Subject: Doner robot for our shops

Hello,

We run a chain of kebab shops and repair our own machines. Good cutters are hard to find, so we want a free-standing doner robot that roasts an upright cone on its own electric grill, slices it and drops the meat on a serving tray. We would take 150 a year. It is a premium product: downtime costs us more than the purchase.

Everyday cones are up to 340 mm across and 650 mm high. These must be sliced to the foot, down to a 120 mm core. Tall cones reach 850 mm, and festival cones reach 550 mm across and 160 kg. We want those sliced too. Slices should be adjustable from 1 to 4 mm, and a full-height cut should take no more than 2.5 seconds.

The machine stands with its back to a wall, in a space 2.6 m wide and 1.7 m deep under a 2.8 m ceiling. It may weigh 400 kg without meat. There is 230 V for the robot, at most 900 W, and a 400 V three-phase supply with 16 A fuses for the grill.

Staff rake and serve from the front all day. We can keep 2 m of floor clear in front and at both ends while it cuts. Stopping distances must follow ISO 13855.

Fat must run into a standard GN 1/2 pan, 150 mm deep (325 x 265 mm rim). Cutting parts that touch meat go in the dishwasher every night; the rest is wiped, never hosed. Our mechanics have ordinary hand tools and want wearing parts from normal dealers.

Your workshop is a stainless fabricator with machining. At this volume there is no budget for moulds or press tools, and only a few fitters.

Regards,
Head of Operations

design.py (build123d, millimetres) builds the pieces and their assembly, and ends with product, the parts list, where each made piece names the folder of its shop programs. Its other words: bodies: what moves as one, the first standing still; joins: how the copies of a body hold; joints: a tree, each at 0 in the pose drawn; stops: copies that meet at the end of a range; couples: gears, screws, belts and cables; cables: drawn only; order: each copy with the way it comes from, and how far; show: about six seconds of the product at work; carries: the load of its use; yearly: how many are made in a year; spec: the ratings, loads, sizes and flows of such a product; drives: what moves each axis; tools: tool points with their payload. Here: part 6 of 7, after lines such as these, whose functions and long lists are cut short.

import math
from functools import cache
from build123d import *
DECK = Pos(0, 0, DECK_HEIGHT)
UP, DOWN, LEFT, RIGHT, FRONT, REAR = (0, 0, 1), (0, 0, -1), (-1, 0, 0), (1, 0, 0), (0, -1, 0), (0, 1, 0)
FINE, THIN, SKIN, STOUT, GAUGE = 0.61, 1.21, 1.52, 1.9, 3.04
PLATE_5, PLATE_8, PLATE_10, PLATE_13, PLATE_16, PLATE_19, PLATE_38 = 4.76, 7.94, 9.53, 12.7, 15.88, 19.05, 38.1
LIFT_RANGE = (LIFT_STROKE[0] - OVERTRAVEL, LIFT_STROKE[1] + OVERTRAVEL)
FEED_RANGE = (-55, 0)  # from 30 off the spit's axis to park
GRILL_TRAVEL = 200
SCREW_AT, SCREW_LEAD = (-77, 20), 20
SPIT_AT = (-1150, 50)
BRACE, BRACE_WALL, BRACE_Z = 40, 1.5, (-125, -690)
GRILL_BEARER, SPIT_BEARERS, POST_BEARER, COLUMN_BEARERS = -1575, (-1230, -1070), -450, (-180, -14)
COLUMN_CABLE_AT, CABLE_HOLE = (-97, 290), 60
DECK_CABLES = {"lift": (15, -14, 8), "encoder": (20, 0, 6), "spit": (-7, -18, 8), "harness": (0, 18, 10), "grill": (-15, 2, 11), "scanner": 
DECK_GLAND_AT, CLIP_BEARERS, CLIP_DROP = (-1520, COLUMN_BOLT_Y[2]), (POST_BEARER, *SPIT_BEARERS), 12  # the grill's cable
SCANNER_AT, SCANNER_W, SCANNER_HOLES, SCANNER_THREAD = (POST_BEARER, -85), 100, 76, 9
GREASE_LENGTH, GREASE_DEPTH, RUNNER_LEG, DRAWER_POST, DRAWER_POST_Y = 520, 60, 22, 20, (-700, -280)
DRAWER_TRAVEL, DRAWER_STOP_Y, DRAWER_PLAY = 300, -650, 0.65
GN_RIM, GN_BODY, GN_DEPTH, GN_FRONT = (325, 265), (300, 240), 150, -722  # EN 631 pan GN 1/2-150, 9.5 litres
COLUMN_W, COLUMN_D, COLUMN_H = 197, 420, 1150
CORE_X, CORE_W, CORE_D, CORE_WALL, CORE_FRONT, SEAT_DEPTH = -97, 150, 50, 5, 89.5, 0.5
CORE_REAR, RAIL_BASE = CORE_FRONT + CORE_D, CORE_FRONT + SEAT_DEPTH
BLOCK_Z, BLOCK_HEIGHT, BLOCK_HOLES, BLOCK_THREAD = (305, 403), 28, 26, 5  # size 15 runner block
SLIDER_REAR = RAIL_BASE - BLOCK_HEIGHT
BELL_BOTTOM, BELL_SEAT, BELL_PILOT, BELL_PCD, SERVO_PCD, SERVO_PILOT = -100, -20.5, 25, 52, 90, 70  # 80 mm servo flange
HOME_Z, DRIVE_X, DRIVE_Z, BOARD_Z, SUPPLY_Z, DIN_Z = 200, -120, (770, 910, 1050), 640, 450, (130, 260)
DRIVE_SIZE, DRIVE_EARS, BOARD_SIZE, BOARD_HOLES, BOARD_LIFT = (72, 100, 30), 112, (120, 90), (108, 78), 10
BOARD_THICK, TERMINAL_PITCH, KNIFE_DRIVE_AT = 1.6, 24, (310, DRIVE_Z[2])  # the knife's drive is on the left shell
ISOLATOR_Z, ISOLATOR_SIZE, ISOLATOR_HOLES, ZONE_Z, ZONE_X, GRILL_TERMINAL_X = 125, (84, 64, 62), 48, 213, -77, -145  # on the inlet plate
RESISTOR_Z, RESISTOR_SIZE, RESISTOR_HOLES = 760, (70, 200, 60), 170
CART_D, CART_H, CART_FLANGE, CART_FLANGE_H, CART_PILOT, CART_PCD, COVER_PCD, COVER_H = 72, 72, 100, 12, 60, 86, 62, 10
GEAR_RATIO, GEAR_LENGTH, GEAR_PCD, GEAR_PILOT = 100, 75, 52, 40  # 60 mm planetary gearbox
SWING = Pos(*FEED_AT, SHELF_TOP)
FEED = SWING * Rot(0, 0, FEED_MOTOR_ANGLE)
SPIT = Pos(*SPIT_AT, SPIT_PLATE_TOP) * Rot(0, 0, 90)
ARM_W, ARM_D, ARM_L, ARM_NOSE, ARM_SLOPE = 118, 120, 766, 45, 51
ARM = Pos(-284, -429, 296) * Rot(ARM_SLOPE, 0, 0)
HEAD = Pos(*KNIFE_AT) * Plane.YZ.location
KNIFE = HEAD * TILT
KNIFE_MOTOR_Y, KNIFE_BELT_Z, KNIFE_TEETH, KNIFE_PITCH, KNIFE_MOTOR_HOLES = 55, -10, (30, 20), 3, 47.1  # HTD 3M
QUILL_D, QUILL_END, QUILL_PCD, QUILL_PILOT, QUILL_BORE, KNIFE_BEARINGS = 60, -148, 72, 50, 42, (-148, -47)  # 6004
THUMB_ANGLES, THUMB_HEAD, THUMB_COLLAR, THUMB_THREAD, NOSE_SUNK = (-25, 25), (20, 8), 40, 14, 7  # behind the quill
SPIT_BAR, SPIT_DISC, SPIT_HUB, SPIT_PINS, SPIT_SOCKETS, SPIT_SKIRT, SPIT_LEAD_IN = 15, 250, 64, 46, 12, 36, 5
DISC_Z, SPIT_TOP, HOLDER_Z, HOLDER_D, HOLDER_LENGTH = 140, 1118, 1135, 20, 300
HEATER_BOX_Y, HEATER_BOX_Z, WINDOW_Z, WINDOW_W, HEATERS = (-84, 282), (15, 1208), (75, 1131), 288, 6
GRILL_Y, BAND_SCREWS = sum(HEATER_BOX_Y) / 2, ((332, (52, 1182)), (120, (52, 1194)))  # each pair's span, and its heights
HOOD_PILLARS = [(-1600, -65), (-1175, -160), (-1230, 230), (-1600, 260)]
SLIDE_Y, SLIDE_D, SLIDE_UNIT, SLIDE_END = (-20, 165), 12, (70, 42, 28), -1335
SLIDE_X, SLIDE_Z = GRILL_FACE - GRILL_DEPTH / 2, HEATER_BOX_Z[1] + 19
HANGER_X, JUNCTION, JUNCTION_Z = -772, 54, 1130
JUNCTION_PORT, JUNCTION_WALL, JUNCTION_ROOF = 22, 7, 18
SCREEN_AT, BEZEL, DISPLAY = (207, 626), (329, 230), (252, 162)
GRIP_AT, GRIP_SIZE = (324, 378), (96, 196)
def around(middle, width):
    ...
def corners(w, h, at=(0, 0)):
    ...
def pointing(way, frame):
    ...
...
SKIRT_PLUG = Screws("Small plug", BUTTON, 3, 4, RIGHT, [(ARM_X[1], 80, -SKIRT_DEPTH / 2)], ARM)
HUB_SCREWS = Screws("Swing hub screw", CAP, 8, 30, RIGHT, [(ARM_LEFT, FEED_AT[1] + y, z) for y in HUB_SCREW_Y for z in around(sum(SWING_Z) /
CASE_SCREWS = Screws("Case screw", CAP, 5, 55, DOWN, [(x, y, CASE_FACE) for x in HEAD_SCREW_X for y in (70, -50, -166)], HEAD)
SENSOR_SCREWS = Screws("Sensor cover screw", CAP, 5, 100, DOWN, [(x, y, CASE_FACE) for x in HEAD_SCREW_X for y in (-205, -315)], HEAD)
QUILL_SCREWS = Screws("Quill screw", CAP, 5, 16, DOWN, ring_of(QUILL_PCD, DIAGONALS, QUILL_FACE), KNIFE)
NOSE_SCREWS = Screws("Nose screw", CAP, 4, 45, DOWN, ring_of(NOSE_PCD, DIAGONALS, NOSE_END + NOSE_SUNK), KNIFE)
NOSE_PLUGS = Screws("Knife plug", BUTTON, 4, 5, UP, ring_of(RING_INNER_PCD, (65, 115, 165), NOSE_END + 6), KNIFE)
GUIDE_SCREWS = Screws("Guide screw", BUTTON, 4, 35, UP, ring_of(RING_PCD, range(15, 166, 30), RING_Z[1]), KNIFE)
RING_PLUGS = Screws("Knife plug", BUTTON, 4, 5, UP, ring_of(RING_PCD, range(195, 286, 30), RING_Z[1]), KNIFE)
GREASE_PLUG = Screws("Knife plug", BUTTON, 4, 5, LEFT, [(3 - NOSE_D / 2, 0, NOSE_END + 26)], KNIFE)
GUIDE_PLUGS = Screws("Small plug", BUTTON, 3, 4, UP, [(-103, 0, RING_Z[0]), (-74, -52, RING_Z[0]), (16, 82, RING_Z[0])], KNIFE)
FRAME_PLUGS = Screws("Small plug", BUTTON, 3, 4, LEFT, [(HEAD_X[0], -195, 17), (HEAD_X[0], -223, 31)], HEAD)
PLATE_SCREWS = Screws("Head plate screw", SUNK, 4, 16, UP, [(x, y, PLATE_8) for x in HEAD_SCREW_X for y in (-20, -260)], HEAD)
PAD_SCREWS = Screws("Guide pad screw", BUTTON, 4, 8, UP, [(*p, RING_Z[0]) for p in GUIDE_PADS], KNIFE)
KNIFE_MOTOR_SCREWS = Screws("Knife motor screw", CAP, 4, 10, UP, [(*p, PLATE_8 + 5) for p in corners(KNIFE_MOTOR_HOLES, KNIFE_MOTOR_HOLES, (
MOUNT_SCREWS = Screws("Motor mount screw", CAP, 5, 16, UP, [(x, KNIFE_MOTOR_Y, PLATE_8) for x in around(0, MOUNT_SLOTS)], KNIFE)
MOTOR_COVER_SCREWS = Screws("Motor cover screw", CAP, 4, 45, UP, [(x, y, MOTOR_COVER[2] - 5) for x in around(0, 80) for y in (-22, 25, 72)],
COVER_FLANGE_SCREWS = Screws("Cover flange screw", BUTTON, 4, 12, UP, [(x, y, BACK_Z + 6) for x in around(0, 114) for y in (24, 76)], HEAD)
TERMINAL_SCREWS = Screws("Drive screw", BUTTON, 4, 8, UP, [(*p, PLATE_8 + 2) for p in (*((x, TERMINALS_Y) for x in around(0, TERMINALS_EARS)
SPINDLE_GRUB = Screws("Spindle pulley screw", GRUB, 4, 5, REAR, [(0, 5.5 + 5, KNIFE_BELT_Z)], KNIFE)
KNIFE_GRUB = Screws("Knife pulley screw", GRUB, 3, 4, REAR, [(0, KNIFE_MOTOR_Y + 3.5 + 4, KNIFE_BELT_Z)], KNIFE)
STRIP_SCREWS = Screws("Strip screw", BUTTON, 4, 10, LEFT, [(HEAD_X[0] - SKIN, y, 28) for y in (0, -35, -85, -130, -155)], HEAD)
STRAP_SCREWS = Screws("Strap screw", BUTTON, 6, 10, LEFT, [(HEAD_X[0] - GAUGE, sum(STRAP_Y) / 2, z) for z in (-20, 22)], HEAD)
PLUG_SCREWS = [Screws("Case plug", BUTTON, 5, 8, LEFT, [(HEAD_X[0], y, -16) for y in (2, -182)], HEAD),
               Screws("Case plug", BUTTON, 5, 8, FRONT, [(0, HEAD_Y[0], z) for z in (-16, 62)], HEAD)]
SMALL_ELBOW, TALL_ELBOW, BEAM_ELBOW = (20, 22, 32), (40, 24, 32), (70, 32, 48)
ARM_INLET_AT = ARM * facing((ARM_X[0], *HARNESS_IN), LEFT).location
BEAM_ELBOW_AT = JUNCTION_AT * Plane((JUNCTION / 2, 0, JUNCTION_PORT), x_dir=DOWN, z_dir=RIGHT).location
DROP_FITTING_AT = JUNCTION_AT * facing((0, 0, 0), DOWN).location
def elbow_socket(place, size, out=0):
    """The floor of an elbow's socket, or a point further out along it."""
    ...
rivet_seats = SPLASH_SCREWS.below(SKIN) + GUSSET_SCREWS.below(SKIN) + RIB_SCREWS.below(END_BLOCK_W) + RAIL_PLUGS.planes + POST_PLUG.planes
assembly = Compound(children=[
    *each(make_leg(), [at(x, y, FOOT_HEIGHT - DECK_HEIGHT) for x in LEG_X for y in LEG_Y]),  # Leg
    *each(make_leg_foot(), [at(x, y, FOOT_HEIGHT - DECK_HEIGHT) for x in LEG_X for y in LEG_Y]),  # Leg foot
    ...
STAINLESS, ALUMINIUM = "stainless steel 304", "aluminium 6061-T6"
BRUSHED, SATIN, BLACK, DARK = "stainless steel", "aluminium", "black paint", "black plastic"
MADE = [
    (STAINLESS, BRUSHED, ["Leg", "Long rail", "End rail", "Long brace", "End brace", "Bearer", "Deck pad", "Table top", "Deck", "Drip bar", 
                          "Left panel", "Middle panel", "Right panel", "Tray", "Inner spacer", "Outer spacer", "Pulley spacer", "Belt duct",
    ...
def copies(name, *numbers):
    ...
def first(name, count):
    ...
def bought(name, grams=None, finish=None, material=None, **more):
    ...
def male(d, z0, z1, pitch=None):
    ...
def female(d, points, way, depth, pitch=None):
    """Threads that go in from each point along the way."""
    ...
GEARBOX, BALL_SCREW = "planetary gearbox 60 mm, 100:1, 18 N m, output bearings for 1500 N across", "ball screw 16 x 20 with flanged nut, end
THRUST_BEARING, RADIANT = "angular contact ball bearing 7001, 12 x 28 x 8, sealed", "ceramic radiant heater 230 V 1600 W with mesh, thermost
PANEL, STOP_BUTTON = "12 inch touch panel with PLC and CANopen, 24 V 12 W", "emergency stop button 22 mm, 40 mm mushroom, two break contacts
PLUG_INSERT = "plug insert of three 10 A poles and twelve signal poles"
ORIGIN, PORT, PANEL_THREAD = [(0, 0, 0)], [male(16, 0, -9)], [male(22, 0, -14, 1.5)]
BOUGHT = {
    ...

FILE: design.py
    "Safety scanner": bought("safety laser scanner IEC 61496 type 3, PL d, 24 V 4 W, IP65, 275 degrees, protective field 3 m at 50 mm resolution, 70 ms, two safe outputs", 700, "#f0c010 plastic",
                             threads=female(5, [(*p, SCANNER_TOP) for p in corners(SCANNER_HOLES, SCANNER_HOLES, SCANNER_AT)], DOWN, SCANNER_THREAD)),
    "Grease pan": bought("gastronorm pan EN 631 GN 1/2-150, stainless", 1700, BRUSHED, STAINLESS),
    "Slot sleeve": bought("spacer sleeve 5.3 x 8 x 9, stainless", 2, BRUSHED, STAINLESS),
    "Thumb screw": bought("knurled thumb screw M5 x 14 with long collar, stainless", 46, BRUSHED, STAINLESS, threads=[male(5, 0, -THUMB_THREAD)]),
    "Nose cap": bought("silicone cap for an M4 counterbore, blue, food grade", 0.2, "#3a78c8 plastic", "silicone"),
    "Meat cone": bought("doner meat cone", 78000, "#b4661f plastic", prop=True),
    "Tip bush": bought("PTFE-lined bronze bush 10 x 12 x 12", 3, "bronze", "phosphor bronze"),
    "Hood pillar": bought("hexagon spacer M5, stainless", 130, BRUSHED, threads=female(5, ORIGIN, UP, 10) + female(5, [(0, 0, PILLAR_LENGTH)], DOWN, 10)),
    "Slide collar": bought("shaft collar DIN 705 A 12, stainless", 24, BRUSHED, threads=female(6, [(COLLAR_W / 2, 0, SLIDE_D / 2)], UP, 5)),
    "Holder collar": bought("shaft collar DIN 705 A 20, stainless", 53, BRUSHED, threads=female(6, [(0, HOLDER_D / 2, HOLDER_COLLAR[1] / 2)], REAR, 6)),
    "Holder lock": bought("knurled thumb screw DIN 653 M6 x 20, stainless", 21, BRUSHED, STAINLESS, threads=[male(6, 0, 20)]),
    "Heater lining": bought("ceramic fibre board 40 mm for 1260 C, cut to size", 2950, "white ceramic", "ceramic"),
    "Slide bearing": bought("all-steel linear ball bearing unit for high temperature, long, for a 12 mm shaft", 230, SATIN, threads=female(5, [(*p, 0) for p in corners(*SLIDE_HOLES)], UP, 12)),
    "Heater": bought(RADIANT, 1300, "#ff4a10 paint", "ceramic", threads=female(5, [(x, 0, 0) for x in around(0, HEATER_STUDS)], UP, 12)),
    "Heater mesh": bought(RADIANT, 120, "#8a2a12 paint", STAINLESS),
    "Star knob": bought("bakelite star knob 50 with stainless hub and stud M6 x 16", 45, DARK, "bakelite", threads=[male(6, 0, -16)]),
    "Grill handle": bought("heatproof bow handle 160", 90, DARK, "bakelite", threads=female(5, [(x, 0, 0) for x in around(0, GRILL_HANDLE[2])], UP, 12)),
    "Beam elbow": bought(f"swept conduit elbow M16 with {PLUG_INSERT}", 130, "chrome", threads=PORT),
    "Small elbow": bought(f"conduit elbow M16 with {PLUG_INSERT}", 45, "blackened steel", threads=PORT),
    "Tall elbow": bought(f"long conduit elbow M16 with {PLUG_INSERT}", 60, "chrome", threads=PORT),
    "Conduit fitting": bought("straight conduit fitting M16", 35, "chrome", threads=PORT),
    "Harness gland": bought("cable gland M16 x 1.5 for a 10 mm cable, nickel-plated brass", 25, "chrome", "brass", threads=[male(16, 0, -8)]),
    "Fitting nut": bought("locknut M16 x 1.5", 4, "chrome", threads=female(16, ORIGIN, UP, 4)),
    "Head conduit": bought("corrugated polyamide conduit 17 mm, long", 35, DARK, "PA6", flexible=True), "Motor conduit": bought("corrugated polyamide conduit 17 mm, short", 10, DARK, "PA6", flexible=True),
    "Conduit band": bought("stainless band clip 18 x 0.8", 6, BRUSHED, STAINLESS, flexible=True),
    "Buffer": bought("elastomer profile damper 22 x 19 with M6 stud, 10 mm stroke, 21 J", 12, "black rubber", threads=[male(6, 0, -10)]),
    "Stop sleeve": bought("polyurethane buffer sleeve 23 x 30 x 20", 6, "black rubber", "TPU"),
    "Rail": bought("profile rail size 15, 1010 long", 1465, "steel"),
    "Rail block": bought("ball runner block size 15, sealed", 180, "steel", threads=female(4, [(x, SLIDER_REAR, z) for x, z in corners(BLOCK_HOLES, BLOCK_HOLES)], REAR, BLOCK_THREAD)),
    "Home switch": bought("inductive reference switch 24 V for all metals, range 5 mm on aluminium", 50, DARK),
    "Ball screw": bought(BALL_SCREW, 1600, "steel", threads=[male(12, BELL_SEAT + 1, -31, 1)]), "Ball nut": bought(BALL_SCREW, 240, "steel"),
    "Screw locknut": bought("precision locknut M12 x 1, self-locking", 15, "blackened steel", threads=female(12, ORIGIN, DOWN, 8, 1)),
    "Coupling": bought("jaw coupling 40 x 50, steel hubs, bores 10 and 19 with keyways", 370, "steel", threads=female(5, [(0, 5, COUPLING_Z[1] - 9)], REAR, 15) + female(5, [(0, 9.5, COUPLING_Z[0] + 9)], REAR, 10.5)),
    "Cap plug": bought("snap-in blanking plug 16 mm, stainless", 15, BRUSHED),
    "Drive": bought("servo drive 48 V, 15 A, 40 A peak, CANopen, with safe torque off, chopper, brake output, inputs and outputs", 240, "dark grey paint"),
    "Power supply": bought("enclosed power supply 230 V to 48 V, 800 W", 950, SATIN),
    "DIN rail": bought("DIN rail EN 60715 35 x 7.5", 50, "zinc steel"),
    "Breaker": bought("two-pole circuit breaker 230 V 6 A, clips on DIN rail", 220, "light grey plastic"),
    "Grill breaker": bought("three-pole circuit breaker 400 V 16 A, clips on DIN rail", 340, "light grey plastic"),
    "Main switch": bought("six-pole main switch 400 V 25 A, for panel mounting", 260, "grey plastic", threads=female(4, [(*p, 0) for p in corners(ISOLATOR_HOLES, ISOLATOR_HOLES)], UP, 10)),
    "Main switch handle": bought("lockable rotary handle 64 x 64, red on yellow", 60, "#e02a1c plastic"),
    "Zone relay": bought("three-channel solid-state relay 400 V 20 A, 24 V inputs, with heat sink, clips on DIN rail", 680, "dark grey plastic"),
    "Grill terminals": bought("five terminal blocks 4 mm2 for three phases, neutral and earth, clip on DIN rail", 70, "grey plastic"),
    "Box terminals": bought("sixteen terminal blocks 1.5 mm2, clip on DIN rail", 90, "grey plastic"),
    "Head terminals": bought("twelve-pole pluggable terminal strip 2.5 mm2, for 120 C", 45, "grey plastic"),
    "Heat sensor": bought("temperature sensor Pt1000 on an M4 ring lug", 4, "chrome"),
    "Brake resistor": bought("braking resistor 4.7 ohm 200 W in a steel cage, with thermal cut-out", 750, "zinc steel", threads=female(4, [(0, y, 0) for y in around(0, RESISTOR_HOLES)], DOWN, 8)),
    "Contactor": bought("three-pole contactor 25 A, 24 V coil, with mirror contact, clips on DIN rail", 360, "grey plastic"),
    "Control supply": bought("power supply 230 V to 24 V, 96 W, clips on DIN rail", 420, "dark grey plastic"),
    "Safety relay": bought("configurable safety relay 24 V, eight safe inputs, four safe outputs with off-delay, clips on DIN rail", 180, "#f0c010 plastic"),
    "Board spacer": bought("hexagon spacer M3 x 10, male and female", 2, "brass", threads=[male(3, 0, -5), *female(3, [(0, 0, BOARD_LIFT)], DOWN, 7)]),
    "Fan": bought("fan 120 mm, 24 V 3 W", 160, DARK, threads=female(4, [(*p, 0) for p in corners(FAN_HOLES, FAN_HOLES)], DOWN, 25)),
    "Fan filter": bought("fan filter with grille 120 mm", 50, DARK),
    "Gland": bought("cable gland M20 x 1.5, nickel-plated brass with silicone seal", 35, "chrome", "brass", threads=[male(20, 0, -9)]),
    "Gland nut": bought("locknut M20 x 1.5", 11, "chrome", "brass", threads=female(20, ORIGIN, UP, 5)),
    "Touch panel": bought(PANEL, 1900, DARK, threads=female(3, [(*p, 0) for p in corners(BEZEL[0] - 15, BEZEL[1] - 50)], UP, 6)), "Display": bought(PANEL, 200, "#3d5f85 plastic"),
    "Recessed grip": bought("recessed pull handle 96 x 196 with brass inserts", 150, DARK, "PA6", threads=female(3, [(0, y, 0) for y in around(0, GRIP_SIZE[1] - GRIP_RIM + 1)], UP, 5.5)),
    "Stop switch": bought(STOP_BUTTON, 45, DARK, threads=PANEL_THREAD), "Stop mushroom": bought(STOP_BUTTON, 15, "#e02a1c plastic"), "Stop collar": bought(STOP_BUTTON, 5, "#f0c010 plastic"),
    "Start button": bought("metal push button 22 mm, 24 V", 35, "chrome", threads=PANEL_THREAD), "Key switch": bought("metal selector switch 22 mm, 24 V, three positions, two contacts", 55, "chrome", threads=PANEL_THREAD),
    "Ring nut": bought("ring nut M22 x 1.5", 5, "chrome", threads=female(22, ORIGIN, UP, 5, 1.5)),
    "Core grommet": bought("rubber grommet for a 9 mm hole", 1, "black rubber", "rubber EPDM"), "Riser grommet": bought("rubber grommet for a 22 mm hole", 3, "black rubber", "rubber EPDM"),
    "Deck seal": bought("FKM sealing collar for a 72 mm tube in an 80 mm hole", 12, "black rubber", "rubber FKM"), "Deck grommet": bought("split rubber grommet for six cables and a 60 mm hole", 18, "black rubber", "rubber EPDM"),
    "Earth lug": bought("ring terminal M5", 0.5, "brass"), "Rivet nut": bought("flush rivet nut M5, stainless", 2, BRUSHED, threads=female(5, ORIGIN, UP, 10)),
    "Lead sleeve": bought("silicone grommet sleeve 14 mm", 2, "black rubber", "silicone"),
    "Laser sensor": bought("laser distance sensor 24 V, 200 to 1000 mm, IP69K, with acrylic front", 130, "#2a4a90 plastic"),
    "Blade screw": bought("wafer head screw M6 x 14, stainless", 12, BRUSHED, threads=[male(6, 0, -14)]),
}

PIECES = {**{name: {"folder": name.lower().replace(" ", "_"), "material": material, "finish": finish} for material, finish, names in MADE for name in names},
          **BOUGHT, **{s.name: bought(f"{s.kind} M{s.m}x{s.length}", finish=BRUSHED, material=STAINLESS) for s in Screws.sets}}


def one(*names):
    return [f"{name}-1" for name in names]


def fasteners(*sets):
    return [copy for screws in sets for copy in screws.copies]


def numbered(k, *names):
    return [f"{name}-{k}" for name in names]


def axis_fixed(k):
    """Of the feed's drive (1) or the spit's (2): what stands still; the next three give what turns with the shaft, with the pinion, and with the rotor."""
    return [*numbered(k, "Cartridge", "Seal cover", "Axis seal", "Outer spacer", "Gearbox", "Axis motor", "Axis brake", "Axis encoder", "Axis belt"), *copies("Axis outer ring", 2 * k - 1, 2 * k),
            *fasteners(*(sets[k - 1] for sets in (CART_SCREWS, COVER_SCREWS, MOTOR_SCREWS, GEAR_SCREWS)))]


def axis_turning(k):
    return [*numbered(k, "Axis shaft", "Inner spacer", "Pulley spacer", "Pulley key", "Hub key", "Axis pulley"), *copies("Axis inner ring", 2 * k - 1, 2 * k), *copies("End washer", 2 * k - 1, 2 * k),
            *fasteners(PULLEY_BOLTS[k - 1], HUB_BOLTS[k - 1])]


def axis_pinion(k):
    return [*numbered(k, "Pinion pulley", "Gearbox output"), *PINION_SCREWS[k - 1].copies]


def axis_rotor(k):
    return [*numbered(k, "Gearbox input", "Axis rotor"), *INPUT_SCREWS[k - 1].copies]


LIP_NUT, FRAME_NUTS, BEAM_NUTS, CORNER_NUT = (copies("Trim nut", *numbers) for numbers in ([1], range(2, 10), range(10, 13), [13]))
BODIES = {
    "frame": one("Deck"),
    "lift screw": [*one("Ball screw", "Screw locknut", "Top inner ring", "Screw key", "Coupling", "Lift rotor"), *first("Thrust inner ring", 2), *COUPLING_SCREWS.copies],
    "carriage": [*one("Slider", "Bridge", "Ball nut", "Carriage plate", "Lower end block", "Upper end block", "Carriage rod", "Carriage rib", "Edge bar", "Rod cap", "Wiper angle", "Slot wiper",
                      "Side plate", "Feed shelf", "Feed guard", "Conduit clip", "Laser sensor"), *first("Shelf gusset", 2), *copies("Rivet nut", 7, 8), *first("Rail block", 4), *axis_fixed(1),
                 *first("Stop post", 2), *first("Stop sleeve", 2),
                 *fasteners(BLOCK_SCREWS, NUT_SCREWS, BRIDGE_BOLTS, SIDE_SCREWS, EDGE_SCREWS, END_SCREWS, RIB_SCREWS, ROD_CAP_SCREWS, ANGLE_SCREWS, WIPER_SCREWS, SHELF_SCREWS, GUSSET_BOLTS, GUARD_SCREWS,
                            POST_BOLTS, CLIP_SCREW, LASER_SCREWS)],
    "feed pinion": axis_pinion(1),
    "feed rotor": axis_rotor(1),
    "arm": [*axis_turning(1), *one("Swing hub", "Root cheek", "Arm right", "Arm left", "Arm floor", "Arm skirt", "Arm rib", "Arm cover", "Tall elbow", "Head conduit", "Motor conduit", "Conduit band", "Wrist neck",
                                   "Head back", "Head plate", "Head case", "Sensor frame", "Sensor cover", "Motor cover", "Side strip", "Case strap", "Lead sleeve", "Head terminals", "Heat sensor",
                                   "Motor mount", "Knife motor", "Knife belt", "Quill", "Quill spacer", "Quill nose", "Spindle seal", "Guard ring", "Guide plate", "Rim guard"),
            *first("Arm block", 2), *first("Small elbow", 2), *first("Fitting nut", 3), *copies("Conduit fitting", 2, 3), *first("Head dowel", 2), *first("Spindle outer ring", 2), *first("Guide pad", 2),
            *first("Nose cap", 4), *first("Thumb screw", 2),
            *fasteners(HUB_SCREWS, ROOT_BOLTS, WRIST_BOLTS, ARM_SIDE_SCREWS, ARM_RIB_SCREWS, ARM_COVER_SCREWS, CASE_SCREWS, SENSOR_SCREWS, QUILL_SCREWS, NOSE_SCREWS, NOSE_PLUGS, GUIDE_SCREWS, PAD_SCREWS,
                       KNIFE_MOTOR_SCREWS, MOTOR_COVER_SCREWS, TERMINAL_SCREWS, STRIP_SCREWS, STRAP_SCREWS, *PLUG_SCREWS,
                       MOUNT_SCREWS, PLATE_SCREWS, COVER_FLANGE_SCREWS, RING_PLUGS, GREASE_PLUG, GUIDE_PLUGS, FRAME_PLUGS, COVER_PLUGS, SKIRT_PLUG)],
    "knife": [*one("Spindle", "Spindle pulley", "Blade key", "Blade flange", "Blade pin", "Blade", "Blade screw"), *first("Spindle inner ring", 2), *SPINDLE_GRUB.copies],
    "knife rotor": [*one("Knife rotor", "Knife pulley"), *KNIFE_GRUB.copies],
    "spit": [*axis_turning(2), *one("Spit hub", "Spit foot", "Spit seat", "Spit disc", "Disc sleeve", "Disc nut", "Spit bar", "Spit tip", "Meat cone"), *first("Drive pin", 2), *DISC_BOLT.copies],
    "spit pinion": axis_pinion(2),
    "spit rotor": axis_rotor(2),
    "grill": [*one("Heater frame", "Top band", "Bottom band", "Heater back", "Heater lining", "Lining cover", "Grill bar", "Clamp rail", "Grill handle", "Earth lug", "Earth nut"), *first("Slide bearing", 2), *first("Heater", HEATERS),
              *first("Heater mesh", HEATERS), *first("Bar nut", 2), *first("Bar plate", 2), *first("Stay nut", 2), *FRAME_NUTS, "Slot sleeve-2", "Gland-5", "Gland nut-5",
              *fasteners(*BAR_SCREWS, HEATER_SCREWS, SLIDE_SCREWS, HANDLE_SCREWS, STAY_SCREWS, FRAME_SCREWS, GRILL_EARTH)],
    "holder": [*one("Holder pin", "Tip bush", "Holder collar"), *HOLDER_GRUB.copies],
    "drawer": one("Right panel", "Grease box", "Grease pan"),
}


def place(point, frame=Location()):
    """A point of the deck's frame, or of one within it, above the floor."""
    return [round(v, 3) for v in (DECK * frame * Pos(*point)).position]


def hinge(name, on, point, axis, frame=Location(), **more):
    return {"name": name, "type": "hinge", "on": on, "moves": more.pop("moves", name), "at": place(point, frame), "axis": list(axis), **more}


JOINTS = [
    {"name": "lift", "type": "slide", "on": "frame", "moves": "carriage", "at": place((CORE_X, RAIL_TOP, sum(BLOCK_Z) / 2)), "axis": list(UP), "range": list(LIFT_RANGE)},
    hinge("lift screw", "frame", (*SCREW_AT, BELL_SEAT + 8), UP),
    hinge("feed", "carriage", (0, 0, CART_H / 2), UP, FEED, moves="arm", range=list(FEED_RANGE)),
    hinge("feed pinion", "carriage", (0, 0, 0), UP, FEED_GEAR),
    hinge("feed rotor", "carriage", (0, 0, -GEAR_LENGTH), UP, FEED_GEAR),
    hinge("knife", "arm", (0, 0, sum(KNIFE_BEARINGS) / 2), pointing(UP, KNIFE), KNIFE),
    hinge("knife rotor", "arm", (0, KNIFE_MOTOR_Y, PLATE_8), pointing(UP, KNIFE), KNIFE),
    hinge("spit", "frame", (0, 0, CART_H / 2), UP, SPIT),
    hinge("spit pinion", "frame", (0, 0, 0), UP, SPIT_GEAR),
    hinge("spit rotor", "frame", (0, 0, -GEAR_LENGTH), UP, SPIT_GEAR),
    {"name": "grill", "type": "slide", "on": "frame", "moves": "grill", "at": place((SLIDE_X, SLIDE_Y[0], SLIDE_Z)), "axis": list(RIGHT), "range": [0, GRILL_TRAVEL], "holds_by": one("Star knob", "Clamp rail")},
    {"name": "holder", "type": "slide", "on": "frame", "moves": "holder", "at": place((*SPIT_AT, HOLDER_LOCK_Z)), "axis": list(UP), "range": [0, HOLDER_TRAVEL], "holds_by": one("Holder lock", "Holder pin")},
    {"name": "drawer", "type": "slide", "on": "frame", "moves": "drawer", "at": place((sum(RUNNER_X) / 2, sum(RUNNER_Y) / 2, GREASE_BOTTOM)), "axis": list(FRONT), "range": [0, DRAWER_TRAVEL]},
]
STOPS = [
    *({"joint": "lift", "at": end, "between": ["Slider-1", buffer]} for end, buffer in zip(LIFT_RANGE, first("Buffer", 2))),
    *({"joint": "holder", "at": end, "between": one("Holder collar", stop)} for end, stop in ((0, "Holder bush"), (HOLDER_TRAVEL, "Hood cover"))),
    {"joint": "drawer", "at": 0, "between": one("Right panel", "Drawer runner")},
    {"joint": "drawer", "at": DRAWER_TRAVEL, "between": one("Grease box", "Slot sleeve")},
    *({"joint": "grill", "at": end, "between": ["Slide bearing-1", collar]} for end, collar in zip((0, GRILL_TRAVEL), first("Slide collar", 2))),
]
COUPLES = [
    {"follows": "lift screw", "drive": "lift", "ratio": -360 / SCREW_LEAD, "between": one("Ball screw", "Ball nut"), "unit": True},
    {"follows": "knife rotor", "drive": "knife", "between": one("Knife pulley", "Spindle pulley"), "belt": "Knife belt-1"},
    *(couple for k, axis in enumerate(("feed", "spit"), 1) for couple in (
        {"follows": f"{axis} pinion", "drive": axis, "between": numbered(k, "Pinion pulley", "Axis pulley"), "belt": f"Axis belt-{k}"},
        {"follows": f"{axis} rotor", "drive": f"{axis} pinion", "ratio": GEAR_RATIO, "between": numbered(k, "Gearbox input", "Gearbox output"), "unit": True})),
]

# Lift: 2.4 N m on a 20 mm lead, 90 % efficient. Feed and spit: 0.16 N m x 100 x 3, 80 %. Knife: 0.32 N m x 30 / 20, 95 %.
# The drives of feed and spit are limited to 55 N m, which is 960 N in their belts; their brakes hold 48 N m. A stop halts the arm from full speed in 0.2 s and 6 degrees.
# The PLC holds the four drives together to 669 W, so that the robot draws no more than 900 W.
# The lift's drive draws 12 A at most, so it has its peak force up to 230 mm/s. On the way down it trips on 100 N of resistance, and it slows over the last 100 mm.
DRIVES = [
    {"joint": "lift", "by": one("Lift motor", "Lift rotor"), "rated": 675, "peak": 1800, "speed": 615, "brake": True},
    {"joint": "feed", "by": numbered(1, "Axis motor", "Axis rotor"), "rated": 38, "peak": 55, "speed": 60, "brake": True},
    {"joint": "spit", "by": numbered(2, "Axis motor", "Axis rotor"), "rated": 38, "peak": 55, "speed": 60, "brake": True},
    {"joint": "knife", "by": one("Knife motor", "Knife rotor"), "rated": 0.45, "peak": 1.3, "speed": 12000, "brake": False},
]


def joined(how, pieces, others):
    """Each of the pieces to the one other, or to its fellow among as many others."""
    others = [others] * len(pieces) if isinstance(others, str) else others
    return [[a, b, how] for a, b in zip(pieces, others, strict=True)]


DIN_UNITS = ["Breaker-1", *first("Contactor", 2), *one("Control supply", "Safety relay", "Grill breaker")]
ZONE_UNITS = one("Zone relay", "Grill terminals")
FOOT_PLATES = one("Left foot plate", "Right foot plate")
HOOD_TUBES = one("Front hood arm", "Rear hood arm", "Hood cross tube", "Holder arm")
JOINS = [
    *joined("weld", copies("Long rail", 1, 1, 2, 2), copies("Leg", 1, 3, 2, 4)), *joined("weld", copies("End rail", 1, 1, 2, 2), first("Leg", 4)),
    *joined("weld", copies("Long brace", 1, 1, 2, 2, 3, 3), copies("Leg", 1, 3, 1, 3, 2, 4)), *joined("weld", copies("End brace", 1, 1, 2, 2, 3, 3, 4, 4), copies("Leg", 1, 2, 1, 2, 3, 4, 3, 4)),
    *(join for rail in first("Long rail", 2) for join in joined("weld", [*first("Bearer", len(BEARERS)), "Table top-1"], rail)),

    *joined("weld", first("Deck pad", len(PAD_PLACES)), [f"Bearer-{BEARERS.index(round(x)) + 1}" for x, *_ in PAD_PLACES]),
    *joined("press", first("Leg foot", 4), first("Leg", 4)), *joined("weld", one("Drip bar", "Pan collar"), one("Deck", "Drip pan")), *joined("rests", one("Drip pan", "Side pan"), "Deck-1"),
    *joined("press", one("Deck seal", "Deck grommet"), "Deck-1"), *joined("snap", first("Cable clip", 3), [f"Bearer-{BEARERS.index(x) + 1}" for x in CLIP_BEARERS]),
    *joined("weld", one("Scanner plate"), "Long brace-2"), *joined("snap", first("Scanner clip", 2), f"Bearer-{BEARERS.index(POST_BEARER) + 1}"),
    *joined("rests", one("Grease pan"), "Grease box-1"), *joined("press", ["Stay nut-3"], "Drawer runner-1"), *joined("press", one("Clamp nut"), "Clamp tab-1"),
    *(join for side in one("Cabinet left", "Cabinet right") for join in joined("weld", one("Cabinet rim", "Cabinet floor", "Tray"), side)),
    *joined("weld", FOOT_PLATES, "Cabinet floor-1"), *joined("weld", FOOT_PLATES, one("Cabinet left", "Cabinet right")),
    *joined("weld", one("Left panel", "Middle panel", "Grease box", "Tray", "Drain spout", "Tray border"), one("Cabinet left", "Cabinet floor", "Right panel", "Cabinet rim", "Cabinet rim", "Tray")),
    *(join for post in first("Drawer post", 2) for join in joined("weld", one("Cabinet floor", "Drawer runner"), post)), *joined("weld", ["Drawer runner-2"], "Cabinet right-1"),
    *joined("press", first("Cabinet nut", 4), one("Cabinet left", "Cabinet left", "Cabinet right", "Cabinet right")),
    *joined("weld", first("Grill post", 2), "Grill sill-1"), *joined("weld", [*first("Grill post", 2), *one("Bay lip", "Hood rib"), *HOOD_TUBES], "Hood pan-1"),
    *joined("weld", one("Front hood arm", "Rear hood arm", "Holder arm"), "Hood cross tube-1"), *joined("weld", one("Front hood arm", "Rear hood arm"), "Hood rib-1"),
    *joined("weld", one("Bay wall", "Clamp tab"), ["Hood cover-1", "Grill post-2"]),
    *joined("weld", one("Rear post left", "Rear post right", "Riser"), "Rear sill-1"), *joined("weld", one("Rear post left", "Rear post right"), "Top beam-1"),
    *(join for post in one("Rear post left", "Rear post right") for join in joined("weld", first("Rear rail", 2), post)),
    *joined("weld", one("Shield wing", "Shield wing", "Riser lug", "Riser lug"), one("Hood pan", "Top beam", "Riser", "Rear post left")),
    *joined("press", first("Hanger nut", 2) + BEAM_NUTS, "Top beam-1"), *joined("press", LIP_NUT, "Bay lip-1"),
    *joined("weld", one("Heater back"), "Heater frame-1"), *joined("press", first("Bar nut", 2) + FRAME_NUTS, "Heater frame-1"), *joined("press", ["Earth nut-1", *first("Stay nut", 2)], "Heater back-1"),
    *joined("weld", [*one("Column foot", "Core lid", "Left baffle", "Right baffle"), *first("Box stay", 2)], "Column core-1"), *joined("weld", one("Left shell"), "Column cap-1"),
    *joined("press", first("Door nut", 14), one("Left shell") * 5 + one("Right shell") * 5 + one("Column door") * 4),
    *joined("press", first("Box back nut", 4), "Box back-1"), *joined("press", first("Box flange nut", 2), "Right shell-1"), *joined("snap", one("Cap plug"), "Column cap-1"),
    *joined("press", first("Core grommet", 2), "Column core-1"), *joined("press", first("Riser grommet", 2), "Riser-1"),
    *joined("crimp", first("Rivet nut", 8), one(*["Rear post left"] * 2, *["Rear post right"] * 2, *["Rear post left"] * 2, *["Carriage rib"] * 2)),
    *joined("crimp", copies("Rivet nut", 9, 10, 11), [*first("Rear rail", 2), "Rear post left-1"]), *joined("press", CORNER_NUT, "Splash gusset-1"),
    *joined("snap", DIN_UNITS + ZONE_UNITS + one("Box terminals"), copies("DIN rail", 1, 1, 1, 2, 2, 2, 3, 3, 4)),
    *joined("press", first("Stop sleeve", 2), first("Stop post", 2)),
    *joined("press", first("Axis seal", 2), first("Seal cover", 2)), *joined("press", first("Axis inner ring", 4), copies("Axis shaft", 1, 1, 2, 2)),
    *joined("press", one("Top inner ring"), "Ball screw-1"),
    *joined("press", [*first("Drive pin", 2), *one("Tip bush", "Blade pin", "Spindle seal")], one("Spit hub", "Spit hub", "Holder pin", "Blade flange", "Quill nose")),
    *joined("weld", one("Spit foot", "Spit tip"), "Spit bar-1"), *joined("weld", one("Disc sleeve"), "Spit seat-1"),
    *joined("rests", one("Spit foot", "Spit disc", "Meat cone"), one("Spit hub", "Spit seat", "Spit disc")),
    *joined("weld", one("Arm left", "Arm floor", "Arm floor", "Arm skirt", "Rim guard"), one("Arm right", "Arm right", "Arm left", "Arm right", "Guide plate")),
    *joined("press", first("Head dowel", 2), "Head back-1"), *joined("press", first("Spindle inner ring", 2), "Spindle-1"), *joined("press", first("Nose cap", 4), "Quill nose-1"),
    *joined("press", one("Head conduit", "Head conduit", "Motor conduit", "Motor conduit"), ["Small elbow-1", "Tall elbow-1", "Conduit fitting-3", "Small elbow-2"]),
    *joined("crimp", one("Conduit band"), "Head conduit-1"), *joined("glue", one("Display"), "Touch panel-1"),
]


def put(pieces, way=None, travel=10, frame=Location()):
    """pieces: copies, or the name of a piece that has one; way: where they come from, in the frame."""
    step = {"put": one(pieces) if isinstance(pieces, str) else pieces}
    return step if way is None else {**step, "from": pointing(way, frame), "travel": travel}


def driven(*sets):
    return [screws.step() for screws in sets]


def aside(name, steps, way, travel, frame=Location()):
    """Built on the bench, then brought in."""
    return [{"group": name, "steps": steps}, put([f"@{name}"], way, travel, frame)]


def bearing(name, k):
    return numbered(k, f"{name} inner ring", f"{name} outer ring")


def cartridge_steps(k, frame, *before_pulley):
    shaft = [put(numbered(k, "Axis shaft")), put(bearing("Axis", 2 * k), DOWN, 110), put(numbered(k, "Inner spacer", "Outer spacer"), DOWN, 95), put(bearing("Axis", 2 * k - 1), DOWN, 60)]
    cover = [put(numbered(k, "Seal cover")), put(numbered(k, "Axis seal"), UP)]
    return [*aside(f"cartridge {k}", [put(numbered(k, "Cartridge")), *aside(f"shaft {k}", shaft, UP, 115), *aside(f"seal cover {k}", cover, UP, 65), COVER_SCREWS[k - 1].step()], UP, 45),
            CART_SCREWS[k - 1].step(), put(numbered(k, "Pulley spacer"), DOWN, 52), put(numbered(k, "Pulley key"), RIGHT, 6, frame), *before_pulley, put(numbered(k, "Axis pulley"), DOWN, 35),
            put(copies("End washer", 2 * k - 1), DOWN), PULLEY_BOLTS[k - 1].step()]


def gearmotor_steps(k, frame):
    steps = [put(numbered(k, "Gearbox", "Gearbox output", "Gearbox input")), put(numbered(k, "Axis motor", "Axis rotor", "Axis brake", "Axis encoder"), DOWN, 25, frame), MOTOR_SCREWS[k - 1].step(), INPUT_SCREWS[k - 1].step(16)]
    return [*aside(f"gearmotor {k}", steps, DOWN, 40, frame), GEAR_SCREWS[k - 1].step(), put(numbered(k, "Pinion pulley"), UP, 22, frame), PINION_SCREWS[k - 1].step(5)]


def moved(pieces, moves, frame=Location()):
    """Brought in by straight moves, which are given from its place outward."""
    return {"put": pieces, "path": [[round(v * Vector(move).length, 3) for v in pointing(move, frame)] for move in moves]}


def gland_steps(way, *numbers):
    return [put(copies("Gland", *numbers), way, 12), put(copies("Gland nut", *numbers), -Vector(way), 12)]


STAND_STEPS = [
    put(first("Leg", 4)), put(first("Leg foot", 4), DOWN, 40), put(first("Long rail", 2), UP, 55), put(first("End rail", 2), UP, 55),
    put(first("Long brace", 2), FRONT, 50), put(["Long brace-3"], REAR, 50), put(first("End brace", 2), LEFT, 50), put(copies("End brace", 3, 4), RIGHT, 50), put("Scanner plate", DOWN),
    put(first("Bearer", len(BEARERS)), UP, 45), put(first("Deck pad", len(PAD_PLACES))[:-4], UP), put(first("Deck pad", len(PAD_PLACES))[-4:], DOWN), put("Table top", UP, 75),
    *aside("deck", [put("Deck"), put("Drip bar", UP)], UP, 15), *gland_steps(UP, 6), put(first("Cable clip", 3) + first("Scanner clip", 2), DOWN),
    *aside("spit drive", [put("Spit plate"), *cartridge_steps(2, SPIT),
                          *aside("spit motor", [put("Belt duct"), *gearmotor_steps(2, SPIT_GEAR), moved(["Axis belt-2"], [(12, 0, 0), (0, 0, 45)], SPIT)], DOWN, 50), DUCT_SCREWS.step(),
                          put(first("Duct end", 2), DOWN), *driven(*DUCT_END_SCREWS)], DOWN, 180),
    SPIT_BOLTS.step(), put(one("Deck seal", "Deck grommet"), UP, 85),
    put(["Hub key-2"], RIGHT, 6, SPIT), *aside("spit hub", [put("Spit hub"), put(first("Drive pin", 2), UP, 15)], UP, 45), put(["End washer-4"], UP, 20), HUB_BOLTS[1].step(),
]
SHELL_STEPS = [put("Left shell"), put(first("Door nut", 5), FRONT, 5), put("Column cap", UP, 20), put("Cap plug", UP)]
BOX_STEPS = [
    put("Box front"), put(one("Touch panel", "Display", "Recessed grip", "Stop switch", "Stop mushroom", "Stop collar", "Start button", "Key switch"), FRONT, 45),
    *driven(SCREEN_SCREWS, GRIP_SCREWS), put(first("Ring nut", 3), REAR, 45),
]
BOX_BACK_STEPS = [
    put("Box back"), put(first("Box back nut", 2), UP, 5), put(copies("Box back nut", 3, 4), DOWN, 5), *gland_steps(REAR, 4),
    put(["DIN rail-4"], FRONT), BOX_RAIL_SCREWS.step(), put(copies("DIN rail nut", 3, 4), FRONT), put("Box terminals", FRONT),
]
INLET_STEPS = [
    put("Inlet plate"), *gland_steps(REAR, 1, 2), put(["Main switch-1", "DIN rail-3"], FRONT, 20), put("Main switch handle", REAR, 20), *driven(ISOLATOR_SCREWS, ZONE_RAIL_SCREWS),
    put(first("DIN rail nut", 2), FRONT), put(ZONE_UNITS, FRONT),
]
COLUMN_STEPS = [
    *aside("column", [put("Column foot"), put("Column core", UP), put("Core lid", UP), put(first("Box stay", 2), RIGHT), put(one("Left baffle", "Right baffle"), FRONT, 45),
                      put(first("Rail", 2), FRONT), RAIL_SCREWS.step()], UP, 10), FOOT_BOLTS.step(),
    *aside("bell", [put("Lift bell"), put(bearing("Thrust", 1), UP, 22), put(bearing("Thrust", 2), UP, 14), put("Bearing cap", UP)], DOWN, 55), BELL_SCREWS.step(),
    *aside("lower stop", [put("Stop block"), put(["Buffer-1"], UP, 12)], FRONT, 10), put("Home switch", FRONT), *driven(STOP_SCREWS, HOME_SCREWS),
    put(copies("Rail block", 1, 3), UP, 870), put(copies("Rail block", 2, 4), UP, 770), put("Slider", FRONT), BLOCK_SCREWS.step(),
    # The top bearing is pressed on by its inner ring, with the screw's lower end on the anvil and a steady at its middle
    *aside("ball screw", [put(one("Ball screw", "Ball nut")), put("Bridge", UP, 840), NUT_SCREWS.step(), put(bearing("Top", 1), UP, 12)], UP, 170),
    put("Screw locknut", DOWN, 85), moved(one("Screw key"), [(5, 0, 0), (0, 0, -70)]), put("Coupling", DOWN, 65), put(one("Lift motor", "Lift rotor", "Lift brake", "Lift encoder"), DOWN, 40), SERVO_SCREWS.step(),
    {"put": COUPLING_SCREWS.copies, "path": [[0, 60, 0], [0, 0, -760]]},
    *aside("top plate", [put("Top plate"), put(["Buffer-2"], DOWN, 12)], UP, 30), TOP_SCREWS.step(),
    put([*first("DIN rail", 2), *first("Drive", 3), "Power supply-1", *first("Board spacer", 4), "Earth lug-2", "Core grommet-2"], REAR), put(["Core grommet-1"], FRONT, 8),
    put("Distribution board", REAR), *driven(DIN_SCREWS, DRIVE_SCREWS, SUPPLY_SCREWS, BOARD_SCREWS, EARTH_SCREW),
    put(DIN_UNITS, REAR),
    *aside("shell", SHELL_STEPS, UP, COLUMN_H + 10), *driven(SHELL_SCREWS, CAP_SCREWS), put(["Drive-4"], RIGHT), KNIFE_DRIVE_SCREWS.step(), put(first("Shell drive nut", 2), RIGHT),
    *aside("right shell", [put("Right shell"), put(first("Door nut", 10)[5:], FRONT, 5), put(first("Box flange nut", 2), LEFT, 5), *gland_steps(RIGHT, 3)], RIGHT, 50),
    *aside("control box", BOX_STEPS, RIGHT, 10), *driven(BOX_SCREWS[0], FLANGE_SCREWS), *aside("box back", BOX_BACK_STEPS, REAR, 50), *driven(BOX_SCREWS[1], *BACK_SCREWS),
    *aside("inlet", INLET_STEPS, REAR, 95),
    *aside("door", [put("Column door"), put(first("Door nut", 14)[10:], FRONT, 5), put(one("Fan", "Brake resistor"), FRONT), put(first("Fan filter", 2), REAR),
                    *driven(FAN_SCREWS, OUTLET_SCREWS, RESISTOR_SCREWS)], REAR, 65), DOOR_SCREWS.step(),
]
REAR_FRAME_STEPS = [
    put("Rear sill"), put(one("Rear post left", "Rear post right", "Riser"), UP), put(first("Rear rail", 2), FRONT, 50), put("Riser lug", UP, 110),
    *aside("beam", [put("Top beam"), put(first("Hanger nut", 2) + BEAM_NUTS, REAR, 5)], UP, 40),
]
HEATER_BOX_STEPS = [
    put("Heater frame"), put(first("Bar nut", 2) + FRAME_NUTS, LEFT, 5), put(one("Top band", "Bottom band"), RIGHT), FRAME_SCREWS.step(),
    *aside("heater back", [put("Heater back"), put("Earth nut", LEFT, 5), put(first("Stay nut", 2), RIGHT, 5), put("Earth lug", RIGHT), GRILL_EARTH.step()], LEFT, 10),
    put("Grill handle", LEFT), HANDLE_SCREWS.step(80), put(["Gland-5"], LEFT, 12), moved(["Gland nut-5"], [(15, 0, 0), (0, -60, 80), (90, 0, 0)]),
]
GRILL_STEPS = [
    *aside("canopy", [put("Grill sill"), put(first("Grill post", 2), UP), *aside("tab", [put("Clamp tab"), put("Clamp nut", REAR, 5), *gland_steps(FRONT, 7)], LEFT, 10),
                      put("Hood pan", UP), *(put([piece], UP, 45) for piece in ("Hood rib-1", *HOOD_TUBES)),
                      *aside("bay lip", [put("Bay lip"), put(LIP_NUT, BAY_WAY.cross(Vector(DOWN)), 5), LIP_SCREW.step()], UP, 45),
                      *aside("wing", [put("Shield wing"), put("Wing batten", REAR, 10, WING), WING_SCREWS.step()], REAR, 10), *aside("rear frame", REAR_FRAME_STEPS, RIGHT, 30)], UP, 10),
    {"put": SILL_BOLTS.copies, "path": [[0, 0, 18], [-120, 0, 0]]}, {"put": REAR_BOLTS.copies, "path": [[0, 0, 22], [0, -60, 0]]},
    *(step for k in (1, 2) for step in aside(f"slide {k}", [put(numbered(k, "Slide shaft")), put(numbered(k, "Slide bearing"), LEFT, 100), put(copies("Slide collar", 2 * k - 1), LEFT, 30),
                                                             put(copies("Slide collar", 2 * k), RIGHT, 30)], UP, 45)), SHAFT_SCREWS[0].step(), SHAFT_SCREWS[1].step(BRACE), COLLAR_SCREWS.step(),
    put(["Holder bush-1", *first("Hood pillar", len(HOOD_PILLARS))], UP), *driven(BUSH_SCREWS, PILLAR_SCREWS[0]),
    *aside("heater box", HEATER_BOX_STEPS, RIGHT, 345), {"put": SLIDE_SCREWS.copies, "path": [[0, 0, -120], [110, 0, 0]]},
    put("Heater lining", RIGHT, 95), put("Lining cover", RIGHT, 95), put(first("Heater", HEATERS) + first("Heater mesh", HEATERS), RIGHT, 95), HEATER_SCREWS.step(),
    put("Grill bar", RIGHT), put(["Slot sleeve-2"], RIGHT, 12), put(first("Bar plate", 2), RIGHT), *driven(*BAR_SCREWS), put("Clamp rail", FRONT), STAY_SCREWS.step(), put("Star knob", FRONT, 20),
    put(["Riser grommet-1"], DOWN, 70), put(["Riser grommet-2"], UP, 20), put(copies("Rivet nut", *range(1, 7), 9, 10, 11), FRONT, 14),
    *aside("splash gusset", [put("Splash gusset"), put(CORNER_NUT, REAR, 5), CORNER_SCREW.step()], FRONT, 30), put(one("Splash panel", "Hanger block"), FRONT, 30),
    *driven(SPLASH_SCREWS, GUSSET_SCREWS, RAIL_PLUGS, POST_PLUG, HANGER_SCREWS, BEAM_SCREWS), put("Hanger stem", DOWN),
    *aside("junction", [put("Junction"), put("Beam elbow", RIGHT, 12), put(["Conduit fitting-1"], DOWN, 12), put("Harness gland", REAR, 12)], DOWN, 10), HANGER_BOLT.step(),
    put("Junction lid", FRONT), *driven(LID_SCREWS, LID_PLUG, EAR_PLUG),
]
SHELF_STEPS = [
    put("Feed shelf"), put(first("Stop post", 2), UP), put(first("Stop sleeve", 2), UP, 22), put(first("Shelf gusset", 2), DOWN), put("Conduit clip", REAR), *driven(POST_BOLTS, GUSSET_BOLTS, CLIP_SCREW),
    *gearmotor_steps(1, FEED_GEAR), *cartridge_steps(1, SWING, moved(["Axis belt-1"], [(12, 0, 0), (0, 0, -35)], FEED)),
    put("Feed guard", DOWN, 50), GUARD_SCREWS.step(), put(["Hub key-1"], RIGHT, 6),
]
CARRIAGE_STEPS = [
    *aside("carriage", [put("Carriage plate"), put("Side plate", REAR), SIDE_SCREWS.step(), put("Edge bar", FRONT), moved(EDGE_SCREWS.copies, [(0, 32, 0), (-40, 0, 0)]),
                        put("Laser sensor", LEFT), LASER_SCREWS.step(),
                        *aside("wiper", [put("Wiper angle"), put("Slot wiper", REAR), WIPER_SCREWS.step()], RIGHT, 10), ANGLE_SCREWS.step(), *aside("shelf", SHELF_STEPS, LEFT, 10), SHELF_SCREWS.step()], FRONT, 270),
    BRIDGE_BOLTS.step(),
    *aside("handrail", [put("Lower end block"), put("Carriage rod", UP, 12), put("Upper end block", UP, 12),
                        *aside("rib", [put("Carriage rib"), put(copies("Rivet nut", 7, 8), LEFT, 14)], RIGHT, 10), RIB_SCREWS.step(), put("Rod cap", DOWN), ROD_CAP_SCREWS.step()], FRONT, 45),
    END_SCREWS.step(),
]
BACK_STEPS = [
    put("Head back"), put(first("Head dowel", 2), LEFT, 12), put("Tall elbow", RIGHT, 12), put("Lead sleeve", DOWN),
    *aside("motor cover", [put("Motor cover"), put(["Small elbow-2"], FRONT, 12), put(["Fitting nut-3"], REAR, 8)], RIGHT, 10), *driven(MOTOR_COVER_SCREWS, COVER_FLANGE_SCREWS),
]
PLATE_STEPS = [put("Head plate"), put(one("Head terminals", "Heat sensor"), RIGHT), TERMINAL_SCREWS.step()]
SPINDLE_STEPS = [put("Spindle"), put(bearing("Spindle", 2), UP, 48, KNIFE), put("Quill spacer", DOWN, 172, KNIFE), put(bearing("Spindle", 1), DOWN, 82, KNIFE)]
MOTOR_STEPS = [
    put("Motor mount"), put(one("Knife motor", "Knife rotor"), UP, 28, KNIFE), KNIFE_MOTOR_SCREWS.step(), put("Knife pulley", DOWN, 18, KNIFE), KNIFE_GRUB.step(5),
    moved(one("Knife belt"), [(0, 21, 0), (0, 0, -15)], KNIFE),
]

# The belt hangs on the motor's pulley, goes over the spindle's in plain view, and is tensioned on the bench before the unit is closed on the head's back
CASE_STEPS = [
    put("Head case"), *aside("quill", [put("Quill"), *aside("spindle", SPINDLE_STEPS, DOWN, 150, KNIFE)], DOWN, 45, KNIFE), QUILL_SCREWS.step(),
    put("Spindle pulley", UP, 22, KNIFE), SPINDLE_GRUB.step(5), *aside("head plate", PLATE_STEPS, RIGHT, 32), PLATE_SCREWS.step(), *aside("knife motor", MOTOR_STEPS, UP, 32, KNIFE), MOUNT_SCREWS.step(),
]
NOSE_STEPS = [put("Quill nose"), *driven(GREASE_PLUG, NOSE_PLUGS), put("Spindle seal", DOWN, 10, KNIFE)]
GUARD_STEPS = [
    put("Guard ring"), RING_PLUGS.step(),
    *aside("guide", [put("Guide plate"), put(["Rim guard-1", *first("Guide pad", 2)], DOWN, 10, KNIFE), *driven(PAD_SCREWS, GUIDE_PLUGS)], DOWN, 10, KNIFE), GUIDE_SCREWS.step(),
]
ARM_STEPS = [
    put("Arm right"), put("Arm left", REAR, 10, ARM), put("Arm floor", DOWN, 10, ARM), put("Arm skirt", DOWN, 10, ARM), SKIRT_PLUG.step(),
    put(["Conduit fitting-2"], LEFT, 12), put(["Small elbow-1"], DOWN, 12, ARM), put(["Fitting nut-1"], RIGHT, 12),
    put(["Fitting nut-2", *first("Arm block", 2), "Arm rib-1"], UP, ARM_D + 5, ARM), *driven(ARM_SIDE_SCREWS, ARM_RIB_SCREWS),
    *aside("cheek", [put("Root cheek"), put("Swing hub", LEFT), HUB_SCREWS.step()], LEFT, 10), ROOT_BOLTS.step(),
    put("Wrist neck", LEFT), *aside("head back", BACK_STEPS, LEFT, 10), WRIST_BOLTS.step(), put("Sensor frame", DOWN), *aside("knife unit", CASE_STEPS, LEFT, 100),
    CASE_SCREWS.step(), *aside("sensor cover", [put("Sensor cover"), put(["Conduit fitting-3"], UP, 12)], DOWN, 220), SENSOR_SCREWS.step(),
    put(one("Side strip", "Case strap"), FRONT), *driven(STRIP_SCREWS, STRAP_SCREWS, FRAME_PLUGS, *PLUG_SCREWS), *aside("nose", NOSE_STEPS, DOWN, 70, KNIFE), NOSE_SCREWS.step(NOSE_SUNK),
    put(first("Nose cap", 4), DOWN, 5, KNIFE),
    moved(one("Blade key"), [(5, 0, 0), (0, 0, -25)], KNIFE), *aside("blade flange", [put("Blade flange"), put("Blade pin", DOWN, 14, KNIFE)], DOWN, 25, KNIFE),
    *aside("guard", GUARD_STEPS, DOWN, 40, KNIFE), moved(first("Thumb screw", 2), [(0, 0, 2 * THUMB_THREAD), (90, 0, 0)], KNIFE), put("Blade", DOWN, 12, KNIFE), put("Blade screw", DOWN, 16, KNIFE),
    {"put": one("Head conduit", "Motor conduit"), "in_place": "threaded"}, {"put": one("Conduit band"), "in_place": "wound"}, put("Arm cover", UP, 10, ARM), *driven(ARM_COVER_SCREWS, COVER_PLUGS),
]
CABINET_STEPS = [
    put("Cabinet floor"), put(FOOT_PLATES, DOWN, 30), *aside("cabinet feet", [put(first("Cabinet foot", 2)), put(first("Foot nut", 2), UP, 40)], DOWN, 30), put(copies("Foot nut", 3, 4), UP, 30),
    put("Cabinet left", LEFT, 50), put("Cabinet right", RIGHT, 50), put(first("Cabinet nut", 4), FRONT, 6), put(first("Drawer post", 2), UP),
    *aside("runner", [put("Drawer runner"), put(["Stay nut-3"], LEFT, 5)], UP, 200), put(["Drawer runner-2"], UP, 200),
    *aside("rim", [put("Cabinet rim"), put("Drain spout", DOWN, 25)], UP, 70), put(one("Left panel", "Middle panel"), FRONT, 45),
    *aside("drawer", [put("Right panel"), put("Grease box", REAR, 45), put("Grease pan", UP, GN_DEPTH + GREASE_DEPTH)], FRONT, GREASE_LENGTH),
    *(moved(piece, [(RUNNER_LEG + 8, 0, 0), (0, 0, 140)]) for piece in (["Slot sleeve-1"], DRAWER_STOP.copies)), put("Tray", UP, 45), put("Tray border", REAR),
]
SPIT_STEPS = [
    put("Spit foot"), put("Spit bar", UP), put("Spit tip", UP), *aside("seat", [put("Spit seat"), put("Disc sleeve", DOWN)], UP, 1045), DISC_BOLT.step(), put("Disc nut", LEFT, 12),
    put("Spit disc", UP, 1020), put("Meat cone", UP, 1020),
]
ORDER = [
    *STAND_STEPS, *COLUMN_STEPS, *GRILL_STEPS, *CARRIAGE_STEPS, *aside("arm", ARM_STEPS, UP, 45), put(["End washer-2"], UP), HUB_BOLTS[0].step(),
    *aside("cabinet", CABINET_STEPS, FRONT, 60), CABINET_BOLTS.step(BRACE), put("Safety scanner", DOWN), SCANNER_SCREWS.step(),
    *aside("drip pan", [put("Drip pan"), put("Pan collar", UP)], UP, 100), put("Side pan", UP, 100),
    {"group": "spit", "steps": SPIT_STEPS}, moved(["@spit"], [(0, 0, SPIT_SKIRT + 12), (0, -500, 0)]),
    *aside("holder", [put("Holder pin"), put("Tip bush", DOWN, 15)], UP, 130), put("Holder collar", UP, 180), HOLDER_GRUB.step(), put("Holder lock", RIGHT, 22),
    *aside("hood cover", [put("Hood cover"), put("Bay wall", DOWN, 110)], UP, 190), PILLAR_SCREWS[1].step(),
]


def laid(body, d, points, frame=Location()):
    """Straight runs through the points, with bends of a little over three diameters."""
    p, radius = [Vector(*q) for q in points], 3.15 * d
    ways = [(b - a).normalized() for a, b in zip(p, p[1:])]
    marks = [(p[0], ways[0])]
    for corner, u, v in zip(p[1:], ways, ways[1:]):
        turn = math.radians(u.get_angle(v))
        reach = radius * math.tan(turn / 2)
        marks += [(corner - u * reach, u), (corner + (v - u).normalized() * (radius / math.cos(turn / 2) - radius), (u + v).normalized()), (corner + v * reach, v)]
    return [[body, place(point, frame), pointing(way, frame)] for point, way in [*marks, (p[-1], ways[-1])]]


def hung(body, point, way):
    return [[body, place(point), pointing(way, Location())]]


def cable(d, through, finish="black rubber"):
    return {"d": d, "finish": finish, "through": through}


def lead(d, *points, finish="black rubber"):
    return cable(d, laid("frame", d, points), finish)


def head_lead(d, *points):
    return cable(d, laid("arm", d, points, HEAD))


def in_conduit(d, path):
    return cable(d, [mark for k in range(17) for mark in hung("arm", path.position_at(k / 16), path.tangent_at(k / 16))])


def socket(drive, k):
    """Floor of a drive's socket: 0 for 48 V, 1 motor, 2 encoder, inputs and outputs."""
    return DRIVE_X + DRIVE_SIZE[0] / 2 - 6, CORE_REAR + 18, DRIVE_Z[drive] + (k - 1) * 32


def from_drive(drive, k, x, y, dz=0):
    """Out of the socket to x, and back to y."""
    floor, mouth, z = socket(drive, k)
    return [(floor, mouth, z + dz), (x, mouth, z + dz), (x, y, z + dz)]


def from_left(drive, dz, x):
    """Out of a socket on the drive's other side, to x."""
    y, z = CORE_REAR + 18, DRIVE_Z[drive] + dz
    return [(DRIVE_X - DRIVE_SIZE[0] / 2 + 6, y, z), (x, y, z)]


def from_knife_drive(k, y):
    """Out of a socket of the drive on the left shell, back to y; it hangs the other way up."""
    x, z = SKIN - COLUMN_W + 18, KNIFE_DRIVE_AT[1] - (k - 1) * 32
    return [(x, KNIFE_DRIVE_AT[0] + DRIVE_SIZE[0] / 2 - 6, z), (x, y, z)]


def through_deck(name, z, top=140):
    """Down the column's rear, through the deck's grommet, and on to z."""
    x, y = (middle + offset for middle, offset in zip(COLUMN_CABLE_AT, DECK_CABLES[name]))
    return [(x, y, top), (x, y, z)]


def heater_link(y, z):
    """From the radiant at z to the one above it."""
    return cable(4, laid("grill", 4, [(LINK_X, y, z + HEATER_SIZE[1] / 2 - 7), (LINK_X, y, z + HEATER_PITCH - HEATER_SIZE[1] / 2 + 7)]), HEATPROOF)


def phase_lead(k, z):
    """From the grill's gland, up the heater box's rear side, to the radiant at z."""
    side, y, low = GRILL_Y + HEATER_SIZE[0] / 2, GRILL_CABLE_AT[0] + 4, GRILL_CABLE_AT[1] + 4 * (1 - k)
    riser = side + 14 + 7 * k
    return cable(4, laid("grill", 4, [(GRILL_BACK + 9, *GRILL_CABLE_AT), (LINK_X, y, low), (LINK_X, riser, low), (LINK_X, riser, z), (LINK_X, side, z)]), HEATPROOF)


TERMINAL_X, TERMINAL_Y, TERMINAL_Z = [CORE_X + (1.5 - k) * TERMINAL_PITCH for k in range(4)], CORE_REAR + BOARD_LIFT + 7, around(BOARD_Z, BOARD_SIZE[1] - 4)
DOOR_OUTSIDE, DIN_TOP, DIN_FOOT, UPPER_TOP, BUS_X = COLUMN_D + 60, DIN_Z[0] + 40, DIN_Z[0] - 40, DIN_Z[1] + 45, -178
SPIT_MOTOR_AT, FEED_MOTOR_AT = ((gear * Pos(0, 0, -GEAR_LENGTH - 30)).position for gear in (SPIT_GEAR, FEED_GEAR))
ARM_SOCKET, DROP_SOCKET = ((fitting * Pos(0, 0, 10)).position for fitting in (ARM_INLET_AT, DROP_FITTING_AT))
ELBOW_SOCKET, JUNCTION_IN = elbow_socket(BEAM_ELBOW_AT, BEAM_ELBOW), JUNCTION_Z + JUNCTION_PORT
JUNCTION_FORK = (HANGER_X, HANGER_Y + JUNCTION / 2 - 10, JUNCTION_IN)
ISOLATOR_FOOT, ISOLATOR_TOP, ISOLATOR_BACK = *around(ISOLATOR_Z, ISOLATOR_SIZE[1]), COLUMN_D - ISOLATOR_SIZE[2]
ZONE_FOOT, ZONE_TOP, TERMINALS_FOOT, TERMINALS_TOP = *around(ZONE_Z, 90), *around(ZONE_Z, 60)
KNIFE_BUS = [(SKIN - COLUMN_W + 18, KNIFE_DRIVE_AT[0] - DRIVE_SIZE[0] / 2 + 6, z) for z in around(KNIFE_DRIVE_AT[1], 12)]
